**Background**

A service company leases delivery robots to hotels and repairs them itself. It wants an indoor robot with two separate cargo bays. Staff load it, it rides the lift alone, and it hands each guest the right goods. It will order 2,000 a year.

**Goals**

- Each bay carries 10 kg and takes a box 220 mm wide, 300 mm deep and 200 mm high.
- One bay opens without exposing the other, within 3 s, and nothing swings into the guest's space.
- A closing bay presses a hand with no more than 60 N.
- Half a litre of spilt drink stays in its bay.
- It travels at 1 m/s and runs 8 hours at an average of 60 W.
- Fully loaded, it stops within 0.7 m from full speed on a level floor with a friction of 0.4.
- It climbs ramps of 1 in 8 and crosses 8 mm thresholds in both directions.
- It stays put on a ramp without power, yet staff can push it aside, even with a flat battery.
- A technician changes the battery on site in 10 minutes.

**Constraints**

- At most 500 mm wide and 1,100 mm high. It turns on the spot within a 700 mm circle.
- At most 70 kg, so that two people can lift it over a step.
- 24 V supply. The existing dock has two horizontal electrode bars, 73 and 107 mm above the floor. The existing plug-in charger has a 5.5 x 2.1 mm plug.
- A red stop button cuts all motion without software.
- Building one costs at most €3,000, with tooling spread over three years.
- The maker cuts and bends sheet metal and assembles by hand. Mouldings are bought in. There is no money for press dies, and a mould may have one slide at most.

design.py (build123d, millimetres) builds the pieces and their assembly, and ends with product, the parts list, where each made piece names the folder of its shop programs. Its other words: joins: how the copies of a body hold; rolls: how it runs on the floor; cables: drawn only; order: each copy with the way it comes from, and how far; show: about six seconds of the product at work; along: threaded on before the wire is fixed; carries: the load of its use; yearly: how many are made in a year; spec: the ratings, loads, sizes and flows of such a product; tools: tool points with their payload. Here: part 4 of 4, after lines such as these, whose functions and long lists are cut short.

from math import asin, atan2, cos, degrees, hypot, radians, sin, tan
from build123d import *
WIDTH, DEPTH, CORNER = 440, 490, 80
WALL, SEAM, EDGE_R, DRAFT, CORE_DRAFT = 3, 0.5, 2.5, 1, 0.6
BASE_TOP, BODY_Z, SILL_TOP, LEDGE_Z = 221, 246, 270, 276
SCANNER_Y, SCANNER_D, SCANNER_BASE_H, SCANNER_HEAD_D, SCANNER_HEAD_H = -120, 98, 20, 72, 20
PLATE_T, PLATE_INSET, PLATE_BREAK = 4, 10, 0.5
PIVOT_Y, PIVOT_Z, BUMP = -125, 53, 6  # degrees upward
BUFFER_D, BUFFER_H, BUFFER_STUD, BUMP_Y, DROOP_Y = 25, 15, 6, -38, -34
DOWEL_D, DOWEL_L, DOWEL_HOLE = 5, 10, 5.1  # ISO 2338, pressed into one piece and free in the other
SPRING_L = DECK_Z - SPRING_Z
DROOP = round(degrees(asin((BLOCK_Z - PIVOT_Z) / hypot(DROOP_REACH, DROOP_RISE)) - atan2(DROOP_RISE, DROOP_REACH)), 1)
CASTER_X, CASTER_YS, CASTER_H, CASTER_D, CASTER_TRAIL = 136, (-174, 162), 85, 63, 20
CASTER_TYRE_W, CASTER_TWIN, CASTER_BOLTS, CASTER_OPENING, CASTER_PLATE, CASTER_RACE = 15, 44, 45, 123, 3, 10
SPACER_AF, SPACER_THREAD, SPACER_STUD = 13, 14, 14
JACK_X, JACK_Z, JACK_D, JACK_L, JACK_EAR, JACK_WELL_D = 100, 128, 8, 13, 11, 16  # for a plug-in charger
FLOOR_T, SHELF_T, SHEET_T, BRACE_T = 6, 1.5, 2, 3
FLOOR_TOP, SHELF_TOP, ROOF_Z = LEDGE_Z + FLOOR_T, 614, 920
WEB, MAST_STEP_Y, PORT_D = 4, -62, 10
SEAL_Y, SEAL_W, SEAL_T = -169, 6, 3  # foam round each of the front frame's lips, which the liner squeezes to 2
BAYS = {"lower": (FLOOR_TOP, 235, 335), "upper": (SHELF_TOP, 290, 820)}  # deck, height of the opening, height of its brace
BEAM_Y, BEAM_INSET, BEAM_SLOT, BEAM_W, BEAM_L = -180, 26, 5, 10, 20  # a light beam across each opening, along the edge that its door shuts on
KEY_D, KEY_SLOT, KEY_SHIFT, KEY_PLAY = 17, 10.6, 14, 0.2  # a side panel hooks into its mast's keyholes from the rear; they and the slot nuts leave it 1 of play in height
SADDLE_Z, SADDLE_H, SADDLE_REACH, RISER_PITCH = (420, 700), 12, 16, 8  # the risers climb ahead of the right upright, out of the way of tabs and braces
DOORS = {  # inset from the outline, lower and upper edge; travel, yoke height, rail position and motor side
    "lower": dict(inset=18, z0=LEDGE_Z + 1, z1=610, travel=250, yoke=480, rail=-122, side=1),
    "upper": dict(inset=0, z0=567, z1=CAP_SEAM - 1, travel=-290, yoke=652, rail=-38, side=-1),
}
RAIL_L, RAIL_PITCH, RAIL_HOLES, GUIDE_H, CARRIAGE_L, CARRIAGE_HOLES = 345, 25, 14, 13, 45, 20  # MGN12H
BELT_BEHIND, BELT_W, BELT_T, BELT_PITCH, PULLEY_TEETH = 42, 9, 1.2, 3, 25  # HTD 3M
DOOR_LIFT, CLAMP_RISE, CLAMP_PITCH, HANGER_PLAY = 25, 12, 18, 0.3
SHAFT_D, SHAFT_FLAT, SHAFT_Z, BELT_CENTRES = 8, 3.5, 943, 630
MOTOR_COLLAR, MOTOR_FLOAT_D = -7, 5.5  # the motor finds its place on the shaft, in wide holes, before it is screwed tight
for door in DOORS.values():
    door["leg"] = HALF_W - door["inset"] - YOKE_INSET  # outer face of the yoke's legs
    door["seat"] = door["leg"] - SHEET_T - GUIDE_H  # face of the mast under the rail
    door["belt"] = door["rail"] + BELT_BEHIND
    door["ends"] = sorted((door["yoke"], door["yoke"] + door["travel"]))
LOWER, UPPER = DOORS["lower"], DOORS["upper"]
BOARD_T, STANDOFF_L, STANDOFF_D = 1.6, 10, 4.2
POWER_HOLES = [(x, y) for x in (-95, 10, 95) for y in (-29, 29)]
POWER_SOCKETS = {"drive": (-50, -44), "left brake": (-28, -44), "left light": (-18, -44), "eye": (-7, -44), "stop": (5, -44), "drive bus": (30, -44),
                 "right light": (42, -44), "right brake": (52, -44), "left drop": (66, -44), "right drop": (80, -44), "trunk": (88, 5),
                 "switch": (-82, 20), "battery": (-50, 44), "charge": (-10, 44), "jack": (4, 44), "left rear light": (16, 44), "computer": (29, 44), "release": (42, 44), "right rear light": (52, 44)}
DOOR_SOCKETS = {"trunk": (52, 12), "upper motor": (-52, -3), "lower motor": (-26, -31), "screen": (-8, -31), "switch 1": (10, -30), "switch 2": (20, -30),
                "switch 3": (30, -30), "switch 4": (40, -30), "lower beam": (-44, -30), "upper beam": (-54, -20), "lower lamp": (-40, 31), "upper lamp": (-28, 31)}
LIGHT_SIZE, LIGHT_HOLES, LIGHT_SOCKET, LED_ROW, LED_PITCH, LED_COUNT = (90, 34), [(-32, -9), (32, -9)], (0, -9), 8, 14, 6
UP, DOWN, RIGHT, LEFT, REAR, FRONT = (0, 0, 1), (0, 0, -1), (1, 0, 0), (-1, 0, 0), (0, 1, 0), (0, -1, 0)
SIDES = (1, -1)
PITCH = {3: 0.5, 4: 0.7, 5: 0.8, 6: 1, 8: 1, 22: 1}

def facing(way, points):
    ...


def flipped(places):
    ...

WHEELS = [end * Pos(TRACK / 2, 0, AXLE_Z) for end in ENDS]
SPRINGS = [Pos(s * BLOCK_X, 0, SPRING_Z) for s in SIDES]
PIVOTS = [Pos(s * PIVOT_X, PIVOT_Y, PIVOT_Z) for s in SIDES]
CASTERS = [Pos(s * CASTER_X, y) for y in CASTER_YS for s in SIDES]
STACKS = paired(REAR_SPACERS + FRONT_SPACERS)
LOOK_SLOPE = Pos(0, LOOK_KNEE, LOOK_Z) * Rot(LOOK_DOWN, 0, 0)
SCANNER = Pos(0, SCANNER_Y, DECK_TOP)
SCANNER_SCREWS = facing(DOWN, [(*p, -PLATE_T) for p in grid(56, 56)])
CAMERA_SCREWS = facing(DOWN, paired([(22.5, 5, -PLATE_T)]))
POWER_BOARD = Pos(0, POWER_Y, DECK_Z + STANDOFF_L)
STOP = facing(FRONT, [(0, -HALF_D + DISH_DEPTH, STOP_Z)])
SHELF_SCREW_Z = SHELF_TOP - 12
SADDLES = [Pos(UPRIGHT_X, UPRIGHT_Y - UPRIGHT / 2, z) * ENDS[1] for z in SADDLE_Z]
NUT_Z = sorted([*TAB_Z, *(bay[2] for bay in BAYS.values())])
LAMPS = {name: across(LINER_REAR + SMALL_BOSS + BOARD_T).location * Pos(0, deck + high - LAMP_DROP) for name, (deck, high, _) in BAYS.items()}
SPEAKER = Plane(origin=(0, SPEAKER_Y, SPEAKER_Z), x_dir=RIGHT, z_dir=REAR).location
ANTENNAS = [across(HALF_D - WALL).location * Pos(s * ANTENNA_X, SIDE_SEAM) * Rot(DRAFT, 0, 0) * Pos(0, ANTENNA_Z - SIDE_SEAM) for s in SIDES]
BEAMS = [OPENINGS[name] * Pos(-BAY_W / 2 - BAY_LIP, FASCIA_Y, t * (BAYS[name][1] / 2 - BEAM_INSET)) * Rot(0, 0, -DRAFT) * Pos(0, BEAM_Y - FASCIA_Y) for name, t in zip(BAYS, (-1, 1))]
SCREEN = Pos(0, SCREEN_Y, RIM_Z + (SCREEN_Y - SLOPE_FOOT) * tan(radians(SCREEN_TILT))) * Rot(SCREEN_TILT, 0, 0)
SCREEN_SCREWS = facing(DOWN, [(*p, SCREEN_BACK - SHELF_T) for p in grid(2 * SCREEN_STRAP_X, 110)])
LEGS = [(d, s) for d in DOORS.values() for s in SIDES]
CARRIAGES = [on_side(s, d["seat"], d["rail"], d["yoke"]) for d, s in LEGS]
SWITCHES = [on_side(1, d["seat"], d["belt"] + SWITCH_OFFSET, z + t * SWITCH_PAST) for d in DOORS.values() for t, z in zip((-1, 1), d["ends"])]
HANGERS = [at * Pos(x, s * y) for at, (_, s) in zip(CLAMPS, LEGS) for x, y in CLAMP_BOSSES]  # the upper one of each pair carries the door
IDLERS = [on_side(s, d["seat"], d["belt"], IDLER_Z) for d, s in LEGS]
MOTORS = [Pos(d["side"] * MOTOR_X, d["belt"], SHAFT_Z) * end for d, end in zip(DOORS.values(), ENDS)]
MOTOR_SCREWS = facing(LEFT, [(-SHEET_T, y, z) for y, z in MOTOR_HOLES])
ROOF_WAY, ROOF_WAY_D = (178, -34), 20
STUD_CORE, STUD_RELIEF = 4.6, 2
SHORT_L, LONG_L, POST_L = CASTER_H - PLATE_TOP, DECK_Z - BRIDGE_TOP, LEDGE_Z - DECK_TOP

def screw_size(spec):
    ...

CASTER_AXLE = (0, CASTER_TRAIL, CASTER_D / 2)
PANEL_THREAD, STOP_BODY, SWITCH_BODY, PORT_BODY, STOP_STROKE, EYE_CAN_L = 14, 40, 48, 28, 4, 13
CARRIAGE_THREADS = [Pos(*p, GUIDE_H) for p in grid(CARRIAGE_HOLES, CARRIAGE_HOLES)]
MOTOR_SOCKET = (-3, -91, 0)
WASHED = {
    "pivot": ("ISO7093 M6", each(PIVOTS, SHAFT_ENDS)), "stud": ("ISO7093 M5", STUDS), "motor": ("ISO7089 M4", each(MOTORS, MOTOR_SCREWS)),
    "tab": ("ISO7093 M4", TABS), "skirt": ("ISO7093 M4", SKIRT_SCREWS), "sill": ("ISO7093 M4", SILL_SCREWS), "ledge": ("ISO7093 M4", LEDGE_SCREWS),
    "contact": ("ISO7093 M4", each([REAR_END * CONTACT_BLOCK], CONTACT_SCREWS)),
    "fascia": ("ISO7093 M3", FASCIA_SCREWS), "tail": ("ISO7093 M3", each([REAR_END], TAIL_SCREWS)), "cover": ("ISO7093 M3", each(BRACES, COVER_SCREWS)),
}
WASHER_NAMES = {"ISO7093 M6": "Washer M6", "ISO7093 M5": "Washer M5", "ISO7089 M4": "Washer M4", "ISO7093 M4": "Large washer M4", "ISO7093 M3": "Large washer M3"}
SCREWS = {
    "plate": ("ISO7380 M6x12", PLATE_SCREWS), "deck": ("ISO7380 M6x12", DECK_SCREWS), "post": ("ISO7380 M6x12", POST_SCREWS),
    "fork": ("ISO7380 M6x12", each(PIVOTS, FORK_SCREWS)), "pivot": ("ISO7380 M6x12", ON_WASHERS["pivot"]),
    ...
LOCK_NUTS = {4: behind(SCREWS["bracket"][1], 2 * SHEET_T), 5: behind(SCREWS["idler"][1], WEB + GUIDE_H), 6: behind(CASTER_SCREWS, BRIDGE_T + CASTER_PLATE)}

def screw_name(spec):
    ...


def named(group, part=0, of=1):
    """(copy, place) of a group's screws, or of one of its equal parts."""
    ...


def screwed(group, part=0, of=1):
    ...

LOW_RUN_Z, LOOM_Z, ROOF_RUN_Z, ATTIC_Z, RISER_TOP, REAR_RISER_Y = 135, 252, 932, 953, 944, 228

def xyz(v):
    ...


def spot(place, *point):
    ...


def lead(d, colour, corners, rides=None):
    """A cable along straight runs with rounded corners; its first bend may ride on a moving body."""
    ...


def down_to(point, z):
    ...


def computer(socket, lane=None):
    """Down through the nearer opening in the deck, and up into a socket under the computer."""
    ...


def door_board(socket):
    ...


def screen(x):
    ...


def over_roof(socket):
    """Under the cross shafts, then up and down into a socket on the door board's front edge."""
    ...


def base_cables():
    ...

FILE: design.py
def body_cables():
    trunk = spot(POWER_BOARD, *POWER_SOCKETS["trunk"], BOARD_T)
    network, speaker = computer("network"), spot(SPEAKER, 28, 0, 7)
    lower, upper = (spot(at, *MOTOR_SOCKET) for at in MOTORS)
    outer, inner = (spot(SADDLES[0], s * RISER_PITCH / 2, SADDLE_REACH, 0)[:2] for s in (-1, 1))
    out = [
        lead(6, "black", down_to(trunk, LOOM_Z)[::-1] + [(*outer, LOOM_Z), (*outer, RISER_TOP + 2)] + down_to(door_board("trunk"), ATTIC_Z + 4)),
        # The three leads to the screen lie in bows, so that they are plugged while the cap is held 100 above its seat.
        lead(4, "blue", network[::-1] + [(*network[0][:2], 218), (inner[0] - 20, inner[1] + 14, 218), (inner[0], inner[1] + 10, 240), (*inner, LEDGE_Z - 6), (*inner, RISER_TOP - 8), (120, 100, ATTIC_Z - 4), (150, 50, ATTIC_Z - 4), (100, 24, ATTIC_Z)] + screen(80)),
        lead(3, "red", down_to(door_board("screen"), ATTIC_Z)[::-1] + [(-36, 44, ATTIC_Z + 6), (-50, -20, ATTIC_Z)] + screen(DOOR_SOCKETS["screen"][0])),
        lead(4, "black", [lower, (95, *lower[1:]), (70, -120, ROOF_RUN_Z), (door_board("lower motor")[0], -30, ROOF_RUN_Z)] + over_roof("lower motor")),
        lead(4, "black", [upper, (-104, *upper[1:]), (-82, upper[1], ATTIC_Z)] + down_to(door_board("upper motor"), ATTIC_Z)),
        lead(2.5, "white", [speaker, (62, *speaker[1:]), (62, REAR_RISER_Y, RISER_TOP), (10, 150, ATTIC_Z), (62, 60, ATTIC_Z - 3)] + screen(55)),
    ]
    for k, (at, (dx, dy)) in enumerate(zip(SWITCHES, ((3, -4.5), (-1, -1.5), (0, 1.5), (0, 4.5)))):
        (x, y, z), lane = spot(at), (ROOF_WAY[0] + dx, ROOF_WAY[1] + dy)
        inboard = [(x - 8.5, y, z), (x - 8.5, MAST_STEP_Y + 6, z)] if y < MAST_STEP_Y else [(lane[0], y, z)]
        out.append(lead(2.5, "grey", [(x, y, z)] + inboard + [(*lane, z), (*lane, ROOF_RUN_Z + 1), (door_board(f"switch {k + 1}")[0], -44 + 6 * k, ROOF_RUN_Z)] + over_roof(f"switch {k + 1}")))
    for (name, at), x in zip(LAMPS.items(), (-76, -68)):
        plug = spot(at, *LIGHT_SOCKET, 0)
        out.append(lead(3.2, "white", [plug, (0, REAR_RISER_Y, plug[2]), (x, REAR_RISER_Y, plug[2]), (x, REAR_RISER_Y, RISER_TOP)] + down_to(door_board(f"{name} lamp"), ATTIC_Z)))
    for name, at in zip(BAYS, BEAMS):
        x, y, z = spot(at, -BEAM_W / 2, 0, BEAM_L / 2)
        pillar = [(x, y, z + 10), (-175, -170, z + 40), (-175, -170, ROOF_RUN_Z), (-100, -140, ROOF_RUN_Z)] if name == "lower" else [(x, y, ROOF_RUN_Z - 4), (-150, -160, ROOF_RUN_Z - 4), (-110, -125, ROOF_RUN_Z)]
        out.append(lead(2.5, "grey", [(x, y, z)] + pillar + [(door_board(f"{name} beam")[0], -50, ROOF_RUN_Z)] + over_roof(f"{name} beam")))
    for s, at in zip(SIDES, ANTENNAS):
        out.append(lead(1.5, "black", [spot(at, 0, 0, 1), spot(at, 0, 0, 30), (s * 80, 80, RISER_TOP + 2), (s * 72, 30, ATTIC_Z)] + screen(s * 68)))
    return out


# ================================================================ order of assembly
def every(piece, *numbers):
    return [f"{piece}-{k}" for k in numbers]


def upto(piece, count):
    return every(piece, *range(1, count + 1))


def put(names, way=None, travel=60):
    names = [names] if isinstance(names, str) else names
    return {"put": names, "from": xyz(way), "travel": travel} if way else {"put": names}


def drive(group, part=0, of=1, through=None, **more):
    """One step for each direction from which a group's screws go in; through is the open side that they are brought in by."""
    ways, clear = {}, screw_size(SCREWS[group][0])[2] + 3
    for name, at in named(group, part, of):
        ways.setdefault(tuple(xyz(Plane(at).z_dir)), []).append(name)
    if through:
        return [{"put": names, "path": [xyz(Vector(way) * (clear + 20)), xyz(Vector(through) * DEPTH)]} for way, names in ways.items()]
    return [{**put(names, way, clear), **more} for way, names in ways.items()]


def aside(name, steps, way, travel):
    return [{"group": name, "steps": steps}, put("@" + name, way, travel)]


def wash(group, part=0, of=1):
    """The washers of a group's screws, each from its screw's side."""
    spec, places = WASHED[group]
    first = sum(len(other) for size, other in list(WASHED.values())[:list(WASHED).index(group)] if size == spec)
    share, ways = len(places) // of, {}
    for k in range(part * share, (part + 1) * share):
        ways.setdefault(tuple(xyz(Plane(places[k]).z_dir)), []).append(f"{WASHER_NAMES[spec]}-{first + k + 1}")
    return [put(names, way, 10) for way, names in ways.items()]


def washed(group, part=0, of=1):
    return wash(group, part, of) + drive(group, part, of)


def caster_steps(n):
    nuts = [{"put": every("Lock nut M6", 4 * n - 3 + first, 4 * n - 1 + first), "path": [[0, 0, -11.3], xyz(Vector(way) * 60)]} for first, way in enumerate((REAR, FRONT))]
    return [put([f"Caster mount-{n}", f"Caster fork-{n}", f"Caster wheels-{n}"], DOWN, 20), *drive("caster", n - 1, 4), *nuts]


def arm_steps(k, name):
    out, pair = Vector((RIGHT, LEFT)[k - 1]), (2 * k - 1, 2 * k)
    weldment = [{"group": f"weldment {k}", "steps": [put(name), put(f"Pivot sleeve-{k}", out, 20)]}, put(f"@weldment {k}")]
    axle = aside(f"block unit {k}", [put(f"Axle block-{k}"), put(every("Dowel", *pair), -out, 15)], out, 15)
    fork = aside(f"fork unit {k}", [put(f"Pivot fork-{k}"), put(every("Dowel", *[4 + n for n in pair]), UP, 15)], UP, 50)
    steps = [*weldment, put(f"Pivot bush-{pair[0]}", RIGHT, 20), put(f"Pivot bush-{pair[1]}", LEFT, 20), *axle, *drive("block", k - 1, 2),
             *fork, put(f"Pivot shaft-{k}", out, 100), *washed("pivot", k - 1, 2)]
    return aside(f"arm unit {k}", steps, DOWN, 50) + drive("fork", k - 1, 2)


def wheel_steps(k):
    return [put([f"Hub motor stator-{k}", f"Hub motor rotor-{k}", f"Tyre-{k}"], DOWN, 170), put(f"Axle cap-{k}", DOWN, 50), *drive("axle", k - 1, 2)]


def battery_steps():
    strap = {"group": "strap unit", "steps": [put("Battery strap-1"), put("Battery pad-1", FRONT, 10)]}
    return [put("Battery-1", REAR, 230), strap, {"put": ["@strap unit"], "path": [[0, 0, PLATE_T + 1], [0, 60, 0]]}, *drive("strap")]


def bridge_steps(k):
    return aside(f"caster unit {k}", [put(f"Caster bridge-{k}"), *caster_steps(k + 2)], UP, 210)


def lights(k, inward):
    return [put([f"Right lens-{k}", f"Left lens-{k}"], -Vector(inward), 80), put(every("Light board", 2 * k - 1, 2 * k), inward, 30), *drive("light", k - 1, 3)]


def mast_steps(k, name):
    out, legs = (RIGHT, LEFT)[k], (k + 1, k + 3)
    steps = [put(name), put(every("Door buffer", *[2 * n - t for n in legs for t in (1, 0)]), out, 20)]
    for n in legs:
        midway = {f"Carriage-{n}": [0, 0, LEGS[n - 1][0]["travel"] / 2]}
        steps += [put([f"Rail-{n}", f"Carriage-{n}"], out, 20), *drive("rail", n - 1, 4, aside=midway)]
    return aside(f"mast unit {k + 1}", steps + [put(upto("End switch", 4), out, 20), *drive("switch")] * (k == 0), UP, 30)


def door_drive_steps(k, name):
    out, steps = (RIGHT, LEFT)[k], [put(f"Motor bracket-{k + 1}", UP), *drive("bracket", k, 2), put(every("Lock nut M4", 2 * k + 1, 2 * k + 2), UP, 45)]
    steps += [put([f"Door motor-{k + 1}", f"Door motor output-{k + 1}"], out, 14)]
    for n, way in ((2 * k + 1, RIGHT), (2 * k + 2, LEFT)):
        steps += aside(f"bearing unit {n}", [put(f"Bearing block-{n}"), put([f"Bearing outer ring-{n}", f"Bearing inner ring-{n}"], way, 15)], UP, 50) + drive("pillow", n - 1, 4)
    steps += [put(f"{name.title()} shaft-1", out, 430), *washed("motor", k, 2)]
    return steps + [put(f"Pulley-{2 * k + 1}", RIGHT, 30), put(f"Pulley-{2 * k + 2}", LEFT, 30), *drive(f"{name} set")]


def belt_steps():
    """Each endless belt is hung slack on its pulley; its idler is laid in the loop, bolted at the top of its slot and drawn down to tension."""
    steps = [{"put": upto("Belt", len(LEGS)), "in_place": "wound"}]
    for n, (_, side) in enumerate(LEGS, 1):
        out = (side, 0, 0)
        steps += [put([f"Idler hub-{n}", f"Idler wheel-{n}"], out, 20), *drive("idler", n - 1, 4, REAR), put(f"Lock nut M5-{n}", out, 15)]
    return steps


def door_steps(k, name):
    door = [put(f"{name.title()} door-1"), put(f"{name.title()} yoke-1", REAR, 100), *drive(f"{name} door")]
    hangers = [put(every("Hanger bush", 4 * k + n, 4 * k + n + 1), way, 10) for n, way in ((1, RIGHT), (3, LEFT))]
    return [put(f"Belt clamp-{2 * k + 1}", RIGHT, 14), put(f"Belt clamp-{2 * k + 2}", LEFT, 14), *aside(f"{name} door unit", door, FRONT, 280), *drive("carriage", k, 2), *hangers, *drive("clamp", k, 2)]


def bay_steps(k, name):
    liner_unit = [put(f"{name.title()} liner-1"), put(f"Light board-{5 + k}", REAR, 20), *drive("light", 4 + k, 6)]
    liner_unit += [{"put": [f"Spill tray-{k + 1}"], "path": [[0, 0, 10], [0, -380, 0]]}]
    return [*aside(f"{name} bay", liner_unit, REAR, 450), put(f"Rear brace-{k + 1}", REAR, 70), *drive("brace", k, 2), *drive("liner", k, 2)]


def panel_steps(k, name):
    out = Vector((RIGHT, LEFT)[k])
    unit = {"group": f"panel unit {k + 1}", "steps": [put(name), put(f"Slot felt-{k + 3}", -out, 10), *washed("stud", k, 2)]}
    return [unit, {"put": [f"@panel unit {k + 1}"], "path": [[0, KEY_SHIFT, 0], xyz(out * 70)]}, *washed("tab", k, 2)]


def order():
    square = Plane(SCREEN).z_dir
    deck = [put("Deck-1"), put(upto("Standoff", 6), DOWN, 15), put(upto("Deck grommet", 2), UP, 15), put(upto("Edge strip", 2), REAR, 15), put(upto("Gap post", 6), UP, 20), *drive("post"),
            put(["Scanner base-1", "Scanner head-1"], UP, 80), *drive("scanner"), put("Depth camera-1", UP, 80), *drive("camera"),
            put("Navigation computer-1", DOWN, 20), *drive("box", 1, 2), put(every("Arm buffer", 3, 4, 5, 6), DOWN, 15)]
    beam = [put("Caster beam-1"), *caster_steps(1), *caster_steps(2), *arm_steps(1, "Right arm-1"), *arm_steps(2, "Left arm-1")]
    front = [put("Front shell-1"), *lights(1, REAR), put(["Stop switch-1", "Stop knob-1"], FRONT, 70), put("Panel nut-1", REAR, 45),
             put("Eye sleeve-1", FRONT, 20), put("Ultrasonic eye-1", FRONT, 20), put("Front camera-1", REAR, 30), *drive("eye")]
    switches = [put("Switch plate-1"), put(["Main switch-1", "Service port-1", "Brake release-1"], REAR, 70), put(every("Panel nut", 2, 3, 4), FRONT, 55),
                put("Charging jack-1", REAR, 20), put("Jack nut-1", FRONT, 15)]
    rear = [put("Rear shell-1"), *lights(2, FRONT), put("Contact block-1", REAR, 10), put(upto("Charging contact", 2), REAR, 10), *washed("contact"),
            put(upto("Ring lug", 2), FRONT, 20), *drive("lug"), put("Service hatch-1", REAR, 10), *drive("hatch")]
    roof = [put("Roof-1"), put(every("Standoff", 7, 8, 9, 10), DOWN, 15), put(["Roof grommet-1", "Riser grommet-1"], UP, 15), *door_drive_steps(0, "lower"), *door_drive_steps(1, "upper"),
            put("Door board-1", UP), *drive("door board")]
    fascia = [put("Front frame-1"), put("Slot felt-1", RIGHT, 10), put("Slot felt-2", LEFT, 10), put(upto("Beam sensor", 2), REAR, 35), put(["Lower seal-1", "Upper seal-1"], REAR, 20)]
    sensors = [put("Sensor bracket-1"), put(["Drop sensor-1", "Drop sensor-2", "Floor camera-1"], -Plane(LOOK_SLOPE).z_dir, 15), *drive("look")]
    slot_nuts = [put(every("Slot nut", 2 * k + 3, 2 * k + 4), UP, ROOF_Z + 20 - z) for k, z in enumerate(NUT_Z)] + [put(every("Slot nut", 1, 2), UP, ROOF_Z + 20 - SHELF_SCREW_Z)]
    frame = [put("Floor plate-1"), put("Floor grommet-1", UP, 15), *mast_steps(0, "Right mast-1"), *mast_steps(1, "Left mast-1"), put(upto("Upright", 2), UP, 30), *drive("foot"),
             *slot_nuts, put("Shelf-1", REAR, 400), *drive("shelf"), put("Speaker-1", REAR, 20), *drive("speaker"),
             put(upto("Cable saddle", 2), FRONT, 20), *aside("roof unit", roof, UP, 30), *drive("roof"), *belt_steps(),
             *aside("front frame unit", fascia, FRONT, 100), *washed("fascia"),
             put("Ledge-1", DOWN, 20), *aside("sensor unit", sensors, DOWN, 30), put("Sill-1", DOWN, 40), *washed("ledge"), *washed("sill")]
    cap = [put("Top cap-1"), put("Screen-1", square, 30), put(upto("Screen strap", 2), DOWN, 70), *drive("screen foot"), *drive("screen"),
           {"put": upto("Antenna", 2), "path": [[0, -20, 0], [0, 0, -50]]}]
    return [
        put("Bottom plate-1"), put(upto("Short spacer", len(STACKS)), UP, 20), *drive("plate"), put(upto("Arm buffer", 2), UP, 15),
        put("Battery cage-1", UP, 20), *drive("cage"), put("Wheel driver-1", UP, 20), *drive("box", 0, 2),
        *bridge_steps(1), *bridge_steps(2), *aside("beam unit", beam, UP, 210), put(upto("Long spacer", len(STACKS)), UP, 120),
        put(upto("Wheel spring", 2), UP, 110),  # with the arms down on their buffers, the deck's weight closes the springs
        *aside("deck unit", deck, UP, 210), *drive("deck"), put("Power board-1", UP, 80), *drive("power board"), *wheel_steps(1), *wheel_steps(2),
        {"group": "switch unit", "steps": switches}, {"put": ["@switch unit"], "path": [[0, 0, PLATE_T], [0, 80, 0]]}, *drive("switch plate"),  # wired while the board lies open
        *aside("front shell unit", front, FRONT, 260), *washed("skirt"), *aside("body frame", frame, UP, 50), *drive("floor"),
        put("Floor lid-1", REAR, 220), *drive("lid"), *battery_steps(), *aside("rear shell unit", rear, REAR, 260), *washed("tail"),
        *door_steps(0, "lower"), *door_steps(1, "upper"), *bay_steps(0, "lower"), *bay_steps(1, "upper"),
        *aside("cap unit", cap, UP, 80), *drive("top", 0, 2, RIGHT), *drive("top", 1, 2, LEFT),
        *panel_steps(0, "Right panel-1"), *panel_steps(1, "Left panel-1"), put("Rear cover-1", REAR, 100), *washed("cover"),
    ]


# ================================================================ the product
WHITE, BLACK, ZINC, ALUMINIUM, GREY = "#f3f4f4 plastic", "black plastic", "zinc steel", "aluminium", "dark grey paint"
HUB_MOTOR = "6.5 inch brushless hub servo motor 24 V 150 W, 6.5 N m rated, 12 N m peak, with Hall sensors, 1024-line encoder, spring-applied brake 6 N m (24 V 10 W), sealed bearings and solid tyre"
DOOR_MOTOR = "self-locking worm gear motor 24 V 35 W, 30:1, 100 rpm, 1 N m at 1.5 A, hollow 8 mm output, with Hall encoder"
CASTER = "twin-wheel plate castor 63 mm, polyurethane, ball swivel, 40 kg"
LIDAR = "planar lidar 5 V 2 W, 10 Hz, with brushless motor and encoder"
STOP_BUTTON = "emergency stop switch 22 mm, twist release, 2 NC contacts, 24 V 3 A"
LINEAR_GUIDE = "linear guide MGN12H, rail 345 mm"
IDLER = "toothed idler HTD 3M 25 teeth with two ball bearings, bore 5"
CASTER_NAMES = ["front right", "front left", "rear right", "rear left"]
DEGREES_A_MM = 360 / (BELT_PITCH * PULLEY_TEETH)


def made(name, material, finish, **more):
    return {name: {"folder": name.lower().replace(" ", "_"), "material": material, "finish": finish, **more}}


def bought(name, what, material, finish, grams=None, **more):
    return {name: {"bought": what, "material": material, "finish": finish, **({"grams": grams} if grams else {}), **more}}


def threads(places, d, length, start=0, male=False):
    return [{"male": male, "d": d, "pitch": PITCH[d], "from": xyz(spot(at, 0, 0, -start)), "to": xyz(spot(at, 0, 0, -start - length))} for at in places]


def pieces():
    panel_thread = threads([Pos()], 22, PANEL_THREAD, male=True)
    listed = [
        *[made(name, "ABS", WHITE) for name in ("Top cap", "Upper door", "Lower door", "Right panel", "Left panel", "Rear cover", "Front frame", "Sill", "Ledge")],
        *[made(name, "ABS V0", WHITE) for name in ("Front shell", "Rear shell")],  # they enclose the pack and the power board
        *[made(name, "ABS", "light grey plastic") for name in ("Lower liner", "Upper liner")],
        *[made(name, "PC", "#bfe4ff plastic") for name in ("Right lens", "Left lens")],
        made("Spill tray", "PP", "grey plastic"), made("Belt clamp", "PA6-GF30", BLACK), made("Contact block", "PC-ABS V0", BLACK), made("Charging contact", "brass C360", "nickel"),
        *[made(name, "mild steel S235", GREY) for name in ("Bottom plate", "Caster bridge", "Caster beam", "Deck")],
        *[made(name, "mild steel S235", ZINC) for name in ("Right arm", "Left arm", "Pivot sleeve", "Pivot fork")], made("Axle cap", "structural steel S355", ZINC),
        made("Wheel spring", "spring steel", "blackened steel"),
        *[made(name, "steel DC01", ZINC) for name in ("Battery cage", "Battery strap", "Switch plate", "Floor lid", "Sensor bracket", "Shelf", "Roof", "Rear brace", "Motor bracket", "Screen strap", "Lower yoke", "Upper yoke")],
        made("Service hatch", "steel DC01", "white paint"),
        made("Floor plate", "aluminium 5052-H32", ALUMINIUM), *[made(name, "aluminium 6063-T6", ALUMINIUM) for name in ("Right mast", "Left mast", "Upright")],
        *[made(name, "aluminium 6061-T6", ALUMINIUM) for name in ("Axle block", "Bearing block")],
        made("Short spacer", "free-cutting steel 11SMnPb30", ZINC, threads=threads([Pos(0, 0, SHORT_L)] + flipped([Pos()]), 6, SPACER_THREAD)),
        made("Long spacer", "free-cutting steel 11SMnPb30", ZINC, threads=threads([Pos(0, 0, LONG_L)], 6, SPACER_THREAD) + threads([Pos()], 6, SPACER_STUD - STUD_RELIEF, STUD_RELIEF, True)),
        made("Gap post", "free-cutting steel 11SMnPb30", "blackened steel"),
        *[made(name, "hardened shaft steel", "steel") for name in ("Pivot shaft", "Lower shaft", "Upper shaft")],
        *[made(name, "FR4", "green plastic") for name in ("Power board", "Door board")], made("Light board", "FR4", "white plastic"),
        bought("Hub motor stator", HUB_MOTOR, "steel", "steel", 2100), bought("Hub motor rotor", HUB_MOTOR, "aluminium", ALUMINIUM, 1100), bought("Tyre", HUB_MOTOR, "rubber", "black rubber", 480),
        bought("Pivot bush", "flanged plain bearing 12 x 14 x 15, self-lubricating", "acetal (POM)", "dark grey plastic"),
        bought("Hanger bush", "flanged plain bearing 3 x 4.5 x 3, self-lubricating", "acetal (POM)", "dark grey plastic"),
        bought("Arm buffer", "rubber buffer 25 x 15 with M6 stud", "rubber", "black rubber", threads=threads([Pos()], 6, BUFFER_STUD, male=True)),
        bought("Caster mount", CASTER, "steel", ZINC, 150),
        bought("Caster fork", CASTER, "PA6", "dark grey plastic", 80), bought("Caster wheels", CASTER, "PA6", "#8d949a plastic", 110),
        bought("Battery", "lithium battery pack 24 V 20 Ah with protection board and thermistor, XT60 lead", "plastic", "blue plastic", 4000),
        bought("Battery pad", "self-adhesive foam strip 30 x 3", "foam", "black rubber"), bought("Ring lug", "ring terminal M4, bent 90 degrees, for 2.5 mm2", "copper", "nickel"),
        bought("Wheel driver", "two-channel servo driver 24 V, 15 A a channel, CAN, with its own logic supply", "aluminium", "black paint", 450),
        bought("Navigation computer", "fanless navigation computer 24 V 15 W with inertial sensor, CAN, USB and Ethernet", "aluminium", ALUMINIUM, 750),
        bought("Drop sensor", "infrared time-of-flight drop sensor 5 V 0.2 W, 2 m", "plastic", BLACK, 6), bought("Floor camera", "depth camera 5 V 1.5 W, USB", "aluminium", "black paint", 25),
        bought("Beam sensor", "self-adhesive infrared time-of-flight sensor 5 V 0.1 W", "plastic", BLACK, 3),
        *[bought(f"{name.title()} seal", f"self-adhesive EPDM foam strip {SEAL_W} x {SEAL_T}, cut to length", "foam", "black rubber") for name in BAYS],
        bought("Scanner base", LIDAR, "plastic", "#10182a plastic", 170, threads=threads(SCANNER_SCREWS, 3, 7, PLATE_T)), bought("Scanner head", LIDAR, "plastic", "#10182a plastic", 70),
        bought("Depth camera", "depth camera 5 V 2 W, USB", "aluminium", "black paint", 90, threads=threads(CAMERA_SCREWS, 3, 7, PLATE_T)),
        bought("Front camera", "time-of-flight depth camera 5 V 2 W, USB, 90 degrees wide and 120 high", "aluminium", "black paint", 15),
        bought("Stop switch", STOP_BUTTON, "plastic", "light grey plastic", 28, threads=panel_thread), bought("Stop knob", STOP_BUTTON, "plastic", "#d81e2c plastic", 9),
        bought("Main switch", "latching main switch 22 mm, 24 V 30 A", "plastic", BLACK, 35, threads=panel_thread),
        bought("Brake release", "key switch 22 mm, 24 V 2 A, key withdrawn only when off", "plastic", "steel", 45, threads=panel_thread),
        bought("Service port", "USB panel socket 22 mm", "plastic", BLACK, 18, threads=panel_thread),
        bought("Panel nut", "panel nut M22 x 1", "brass", "nickel", threads=threads([Pos(0, 0, 4)], 22, 4)),
        bought("Ultrasonic eye", "ultrasonic range sensor 5 V 0.1 W", "aluminium", "dark grey paint", 2), bought("Eye sleeve", "rubber sleeve for an ultrasonic sensor", "rubber", "black rubber"),
        bought("Deck grommet", "oval rubber grommet 124 x 24 for 4 mm sheet", "rubber", "black rubber"), bought("Roof grommet", "rubber grommet 20 for 2 mm sheet", "rubber", "black rubber"),
        bought("Floor grommet", "rubber grommet 25 for 6 mm sheet", "rubber", "black rubber"), bought("Riser grommet", "rubber grommet 25 for 2 mm sheet", "rubber", "black rubber"),
        bought("Edge strip", f"self-adhesive rubber edge strip for {PLATE_T} mm sheet, cut to length", "rubber", "black rubber"),
        bought("Cable saddle", "self-adhesive cable saddle for two cables to 6 mm", "PA6", "white plastic"),
        bought("Slot nut", "slot nut M4, slot 6, with spring ball", "steel", ZINC, threads=threads([Pos()], 4, 4.6, 0.4)),
        bought("Rail", LINEAR_GUIDE, "steel", "steel", 220), bought("Carriage", LINEAR_GUIDE, "steel", "steel", 54, threads=threads(CARRIAGE_THREADS, 3, 4)),
        bought("Door buffer", "rubber buffer 10 x 10 with M3 stud", "rubber", "black rubber", threads=threads([Pos()], 3, WEB, male=True)),
        bought("End switch", "reflective optical sensor 5 V 0.1 W", "plastic", BLACK, 3),
        bought("Pulley", "toothed pulley HTD 3M 25 teeth, bore 8", "aluminium", ALUMINIUM, threads=threads(facing(RIGHT, [(9, 0, -3.5)]), 4, 5)),
        bought("Idler wheel", IDLER, "aluminium", ALUMINIUM), bought("Idler hub", IDLER, "steel", "steel"),
        bought("Belt", "toothed belt HTD 1335-3M-9", "rubber", "black rubber"),
        bought("Door motor", DOOR_MOTOR, "zinc", ZINC, 350, threads=threads(MOTOR_SCREWS, 4, 8, SHEET_T)),
        bought("Door motor output", DOOR_MOTOR, "steel", "steel", 35, threads=threads([Pos(MOTOR_COLLAR, 0, 9)], 4, 5)),
        bought("Screen", "10.1 inch touch screen computer 12 V 10 W with amplifier, Wi-Fi and 4G", "glass", "#14161c plastic", 700, threads=threads(SCREEN_SCREWS, 3, 5, SHELF_T)),
        bought("Speaker", "loudspeaker 4 ohm 3 W", "plastic", BLACK, 60), bought("Antenna", "self-adhesive antenna, Wi-Fi and 4G", "plastic", BLACK),
        bought("Slot felt", "self-adhesive felt strip 2 x 6", "felt", "black felt"),
        {"Standoff": {"bought": f"STANDOFF M3x{STANDOFF_L}"}, "Bearing outer ring": {"bought": "BEARING 608"}, "Bearing inner ring": {"bought": "BEARING 608"}},
        {"Dowel": {"bought": f"ISO2338 {DOWEL_D}x{DOWEL_L}"}, "Washer M4": {"bought": "ISO7089 M4"}, "Charging jack": {"bought": "JACK 5.5x2.1"}},
        *[bought(WASHER_NAMES[f"ISO7093 M{d}"], f"large washer ISO 7093 M{d}", "steel", ZINC) for d in (3, 4, 5, 6)], bought("Jack nut", "panel nut M8 x 1", "brass", "nickel", threads=threads([Pos(0, 0, 2)], JACK_D, 2)),
        {f"Lock nut M{d}": {"bought": f"ISO10511 M{d}"} for d in LOCK_NUTS}, {screw_name(spec): {"bought": spec} for spec, _ in SCREWS.values()},
    ]
    return {name: piece for some in listed for name, piece in some.items()}

def mechanism():
    """Bodies, joints, stops, springs, couples and drives."""
    bodies, joints, stops, springs, couples, drives = {"frame": []}, [], [], [], [], []

    def joint(name, kind, on, members, at, axis, **more):
        bodies[name] = members
        joints.append({"name": name, "type": kind, "on": on, "moves": name, "at": xyz(at), "axis": list(axis), **more})

    for k, side in enumerate(("right", "left"), 1):
        arm, pair = f"{side} arm", (2 * k - 1, 2 * k)
        carried = [f"{arm.capitalize()}-1", f"Pivot sleeve-{k}", *every("Pivot bush", *pair), f"Axle block-{k}", *every("Dowel", *pair), *screwed("block", k - 1, 2), f"Axle cap-{k}",
                   *screwed("axle", k - 1, 2), f"Hub motor stator-{k}"]
        joint(arm, "hinge", "frame", carried, spot(PIVOTS[k - 1]), RIGHT, range=[-DROOP, BUMP])
        stops += [{"joint": arm, "at": -DROOP, "between": [f"Axle block-{k}", f"Arm buffer-{k}"]}, {"joint": arm, "at": BUMP, "between": [carried[0], f"Arm buffer-{k + 2}"]}]
        springs.append({"copy": f"Wheel spring-{k}", "from": ["frame", xyz(spot(SPRINGS[k - 1], 0, 0, SPRING_L))], "to": [arm, xyz(spot(SPRINGS[k - 1]))]})
        joint(f"{side} wheel", "hinge", arm, [f"Hub motor rotor-{k}", f"Tyre-{k}"], spot(WHEELS[k - 1]), RIGHT)
        # Loaded on 8 degrees, a wheel needs 4.5 N m to stand.
        drives.append({"joint": f"{side} wheel", "by": [f"Hub motor stator-{k}", f"Hub motor rotor-{k}"], "rated": 6.5, "peak": 12, "speed": 834, "brake": True})
    for k, (name, at) in enumerate(zip(CASTER_NAMES, CASTERS), 1):
        joint(f"{name} swivel", "hinge", "frame", [f"Caster fork-{k}"], spot(at, 0, 0, CASTER_H - CASTER_PLATE - CASTER_RACE), UP)
        joint(f"{name} caster", "hinge", f"{name} swivel", [f"Caster wheels-{k}"], spot(at, *CASTER_AXLE), RIGHT)
    for k, (name, d) in enumerate(DOORS.items()):
        legs, title = (2 * k + 1, 2 * k + 2), name.title()
        carried = [f"{title} door-1", f"{title} yoke-1", *every("Carriage", *legs), *screwed(f"{name} door"), *screwed("carriage", k, 2)]
        joint(f"{name} door", "slide", "frame", carried, spot(CARRIAGES[2 * k], 0, 0, 5), UP, range=sorted((0, d["travel"])))
        stops += [{"joint": f"{name} door", "at": at, "between": [f"Carriage-{legs[0]}", f"Door buffer-{4 * k + n}"]} for n, at in enumerate(sorted((0, d["travel"])), 1)]
        hangers = every("Hanger bush", *range(4 * k + 1, 4 * k + 5))
        joint(f"{name} clamps", "slide", f"{name} door", [*every("Belt clamp", *legs), *hangers, *screwed("clamp", k, 2)], spot(HANGERS[4 * k], 0, 0, SHEET_T / 2), UP,
              range=[-DOOR_LIFT, 0], holds_by=[f"Belt-{legs[0]}", f"Belt clamp-{legs[0]}"])
        stops += [{"joint": f"{name} clamps", "at": at, "between": [bush, f"{title} yoke-1"]} for at, bush in zip((0, -DOOR_LIFT), hangers)]
        turning = [f"{title} shaft-1", f"Door motor output-{k + 1}", *every("Pulley", *legs), *every("Bearing inner ring", *legs), *screwed(f"{name} set")]
        joint(f"{name} shaft", "hinge", "frame", turning, (0, d["belt"], SHAFT_Z), RIGHT)
        couples.append({"follows": f"{name} shaft", "drive": f"{name} door", "ratio": -DEGREES_A_MM, "between": [f"Pulley-{legs[0]}", f"Belt clamp-{legs[0]}"], "belt": f"Belt-{legs[0]}"})
        for n, side in zip(legs, ("right", "left")):
            joint(f"{name} {side} idler", "hinge", "frame", [f"Idler wheel-{n}"], spot(IDLERS[n - 1], 0, 0, GUIDE_H / 2), RIGHT)
            couples.append({"follows": f"{name} {side} idler", "drive": f"{name} shaft", "between": [f"Idler wheel-{n}", f"Pulley-{n}"], "belt": f"Belt-{n}"})
        drives.append({"joint": f"{name} door", "by": [f"Door motor-{k + 1}", f"Door motor output-{k + 1}"], "rated": 37, "peak": 37, "speed": 125})  # the door board's current limit; the motor could give 84 N
    joint("scanner", "hinge", "frame", ["Scanner head-1"], spot(SCANNER, 0, 0, SCANNER_BASE_H), UP)
    drives.append({"joint": "scanner", "by": ["Scanner base-1", "Scanner head-1"], "rated": 0.01, "peak": 0.02, "speed": 3600})
    joint("stop button", "slide", "frame", ["Stop knob-1"], spot(STOP[0]), REAR, range=[0, STOP_STROKE], holds_by=["Stop switch-1", "Stop knob-1"])
    return {"bodies": bodies, "joints": joints, "stops": stops, "springs": springs, "couples": couples, "drives": drives}


def joins():
    # Glue on screen, felt, seals, pad, saddles, edge strips, beam sensors and antennas is their adhesive tape, and snap on rubber parts is a lip that is buttoned through the hole
    out = [["Screen-1", "Top cap-1", "glue"], ["Battery pad-1", "Battery strap-1", "glue"], ["Roof grommet-1", "Roof-1", "snap"], ["Riser grommet-1", "Roof-1", "snap"],
           ["Floor grommet-1", "Floor plate-1", "snap"], ["Eye sleeve-1", "Front shell-1", "snap"], ["Ultrasonic eye-1", "Eye sleeve-1", "press"]]
    out += [[f"Slot felt-{k}", on, "glue"] for k, on in enumerate(("Front frame-1", "Front frame-1", "Right panel-1", "Left panel-1"), 1)]
    # The standoffs are self-clinching, and their knurled heads are left undrawn
    out += [[f"Standoff-{k}", "Deck-1" if k <= len(POWER_HOLES) else "Roof-1", "press"] for k in range(1, 11)]
    for k, shell in enumerate(("Front shell-1", "Rear shell-1"), 1):
        out += [[f"Right lens-{k}", shell, "glue"], [f"Left lens-{k}", shell, "glue"], [f"Deck grommet-{k}", "Deck-1", "snap"], [f"Antenna-{k}", "Top cap-1", "glue"],
                [f"Cable saddle-{k}", "Upright-1", "glue"], [f"Edge strip-{k}", "Deck-1", "glue"]]
    for k, (bay, side) in enumerate((("Lower", "Right"), ("Upper", "Left")), 1):
        out += [[f"Spill tray-{k}", f"{bay} liner-1", "rests"], [f"{bay} seal-1", "Front frame-1", "glue"], [f"Beam sensor-{k}", "Front frame-1", "glue"],
                [f"Pivot sleeve-{k}", f"{side} arm-1", "weld"]]  # a 3 mm MIG fillet on each side of the arm
    for k in range(1, 5):
        side = (k + 1) // 2
        out += [[f"Pivot bush-{k}", f"Pivot sleeve-{side}", "press"], [f"Dowel-{k}", f"Axle block-{side}", "press"], [f"Dowel-{k + 4}", f"Pivot fork-{side}", "press"],
                [f"Bearing outer ring-{k}", f"Bearing block-{k}", "press"]]
    return out


BAY_LOAD_KG = 10
product = {
    "name": "Two-bay hotel delivery robot",
    "yearly": 2000,
    "pieces": pieces(),
    **mechanism(),
    "joins": joins(),
    "rolls": {"along": list(FRONT), "wheels": [["right wheel", "Tyre-1"], ["left wheel", "Tyre-2"], *[[f"{name} caster", f"Caster wheels-{k}"] for k, name in enumerate(CASTER_NAMES, 1)]]},
    # Rails. Pack 24 V 20 Ah -> power board -> 30 A fuse -> main switch, which gives:
    #   24 V drive, 24 A peak, through stop relays K1 and K2 in series. Each coil is fed through one NC contact of the stop button, so either cuts the drives at once, without software.
    #     K1 closes first and charges the drivers through 47 ohms; the controller reads the rail behind each relay and starts only if both have opened.
    #     XT60 lead to the wheel driver (12 A peak a hub motor; phases, Halls and encoder in each axle lead), and by a 5 A fuse and the trunk to the door board's two H-bridges.
    #     These chop at 0.7 A: less 0.08 A idle, at 60 N an ampere, 37 N at the belts. The upper door needs 23 N to rise, which leaves 14 N at the cap; at the ledge a door has only its weight.
    #     The controller reverses a door on its motor's current, on its beam sensor, or if its flag is not at the end switch when the belts are. The worms (40 % efficient) hold the belts without power.
    #   24 V steady, 5 A fuse: the navigation computer (CAN in its lead), which feeds scanner, front, floor and rear cameras and service port by USB and reaches the screen by Ethernet;
    #     the trunk; the converters; the wheel driver's logic (in its bus lead).
    #   Power board: 12 V 2 A for the relay coils and four light strips, 5 V 1 A for the ultrasonic eye and drop sensors, 3.3 V for its controller and CAN.
    #   Door board: 12 V 2 A for the screen (with speaker and antennas) and two bay lamps, 5 V 1 A for the door encoders, four end switches and two beam sensors, 3.3 V for its controller and CAN.
    #   24 V brakes, from the steady rail by a 2 A fuse, 0.42 A a wheel in a lead of its own. They lift only while two transistors in series are on, one fed by the stop button and one by the controller.
    #     The keyed release bridges only the controller's, so the stop button and the main switch always set the brakes; the controller sees it and does not drive. With a flat pack the jack's charger feeds it.
    # Ahead of the main switch, the charging contacts and the jack reach the pack by Schottky diodes and a 10 A fuse: a flat pack charges, and the contacts are dead off the dock.
    # All five fuses, the pack's plug and the three plugs of the rear shell (contacts, two lights) stand along the power board's rear edge.
    "cables": base_cables() + body_cables(),
    "order": order(),
    "tools": [{"on": f"{name.title()} liner-1", "at": [0, 0, deck + WALL], "payload_kg": BAY_LOAD_KG} for name, (deck, _, _) in BAYS.items()],
    "carries": [{"on": [f"{name.title()} liner-1"], "newtons": 10 * BAY_LOAD_KG} for name in BAYS],
    "show": [
        {"light": True, "move": {"roll": 500, "scanner": 720}, "seconds": 1.6},
        {"move": {"upper door": UPPER["travel"], "scanner": 1260}, "seconds": 1.2},
        {"move": {"upper door": 0, "scanner": 1620}, "seconds": 0.8},
        {"move": {"lower door": LOWER["travel"], "scanner": 2160}, "seconds": 1.2},
        {"move": {"lower door": 0, "scanner": 2520}, "seconds": 0.8},
        {"move": {"roll": 0, "scanner": 3240}, "seconds": 1.4},
    ],
    "spec": {"grams": 55000, "size": [WIDTH, DEPTH, 990], "volts": 24, "watts": 60, "run_hours": 8},
}
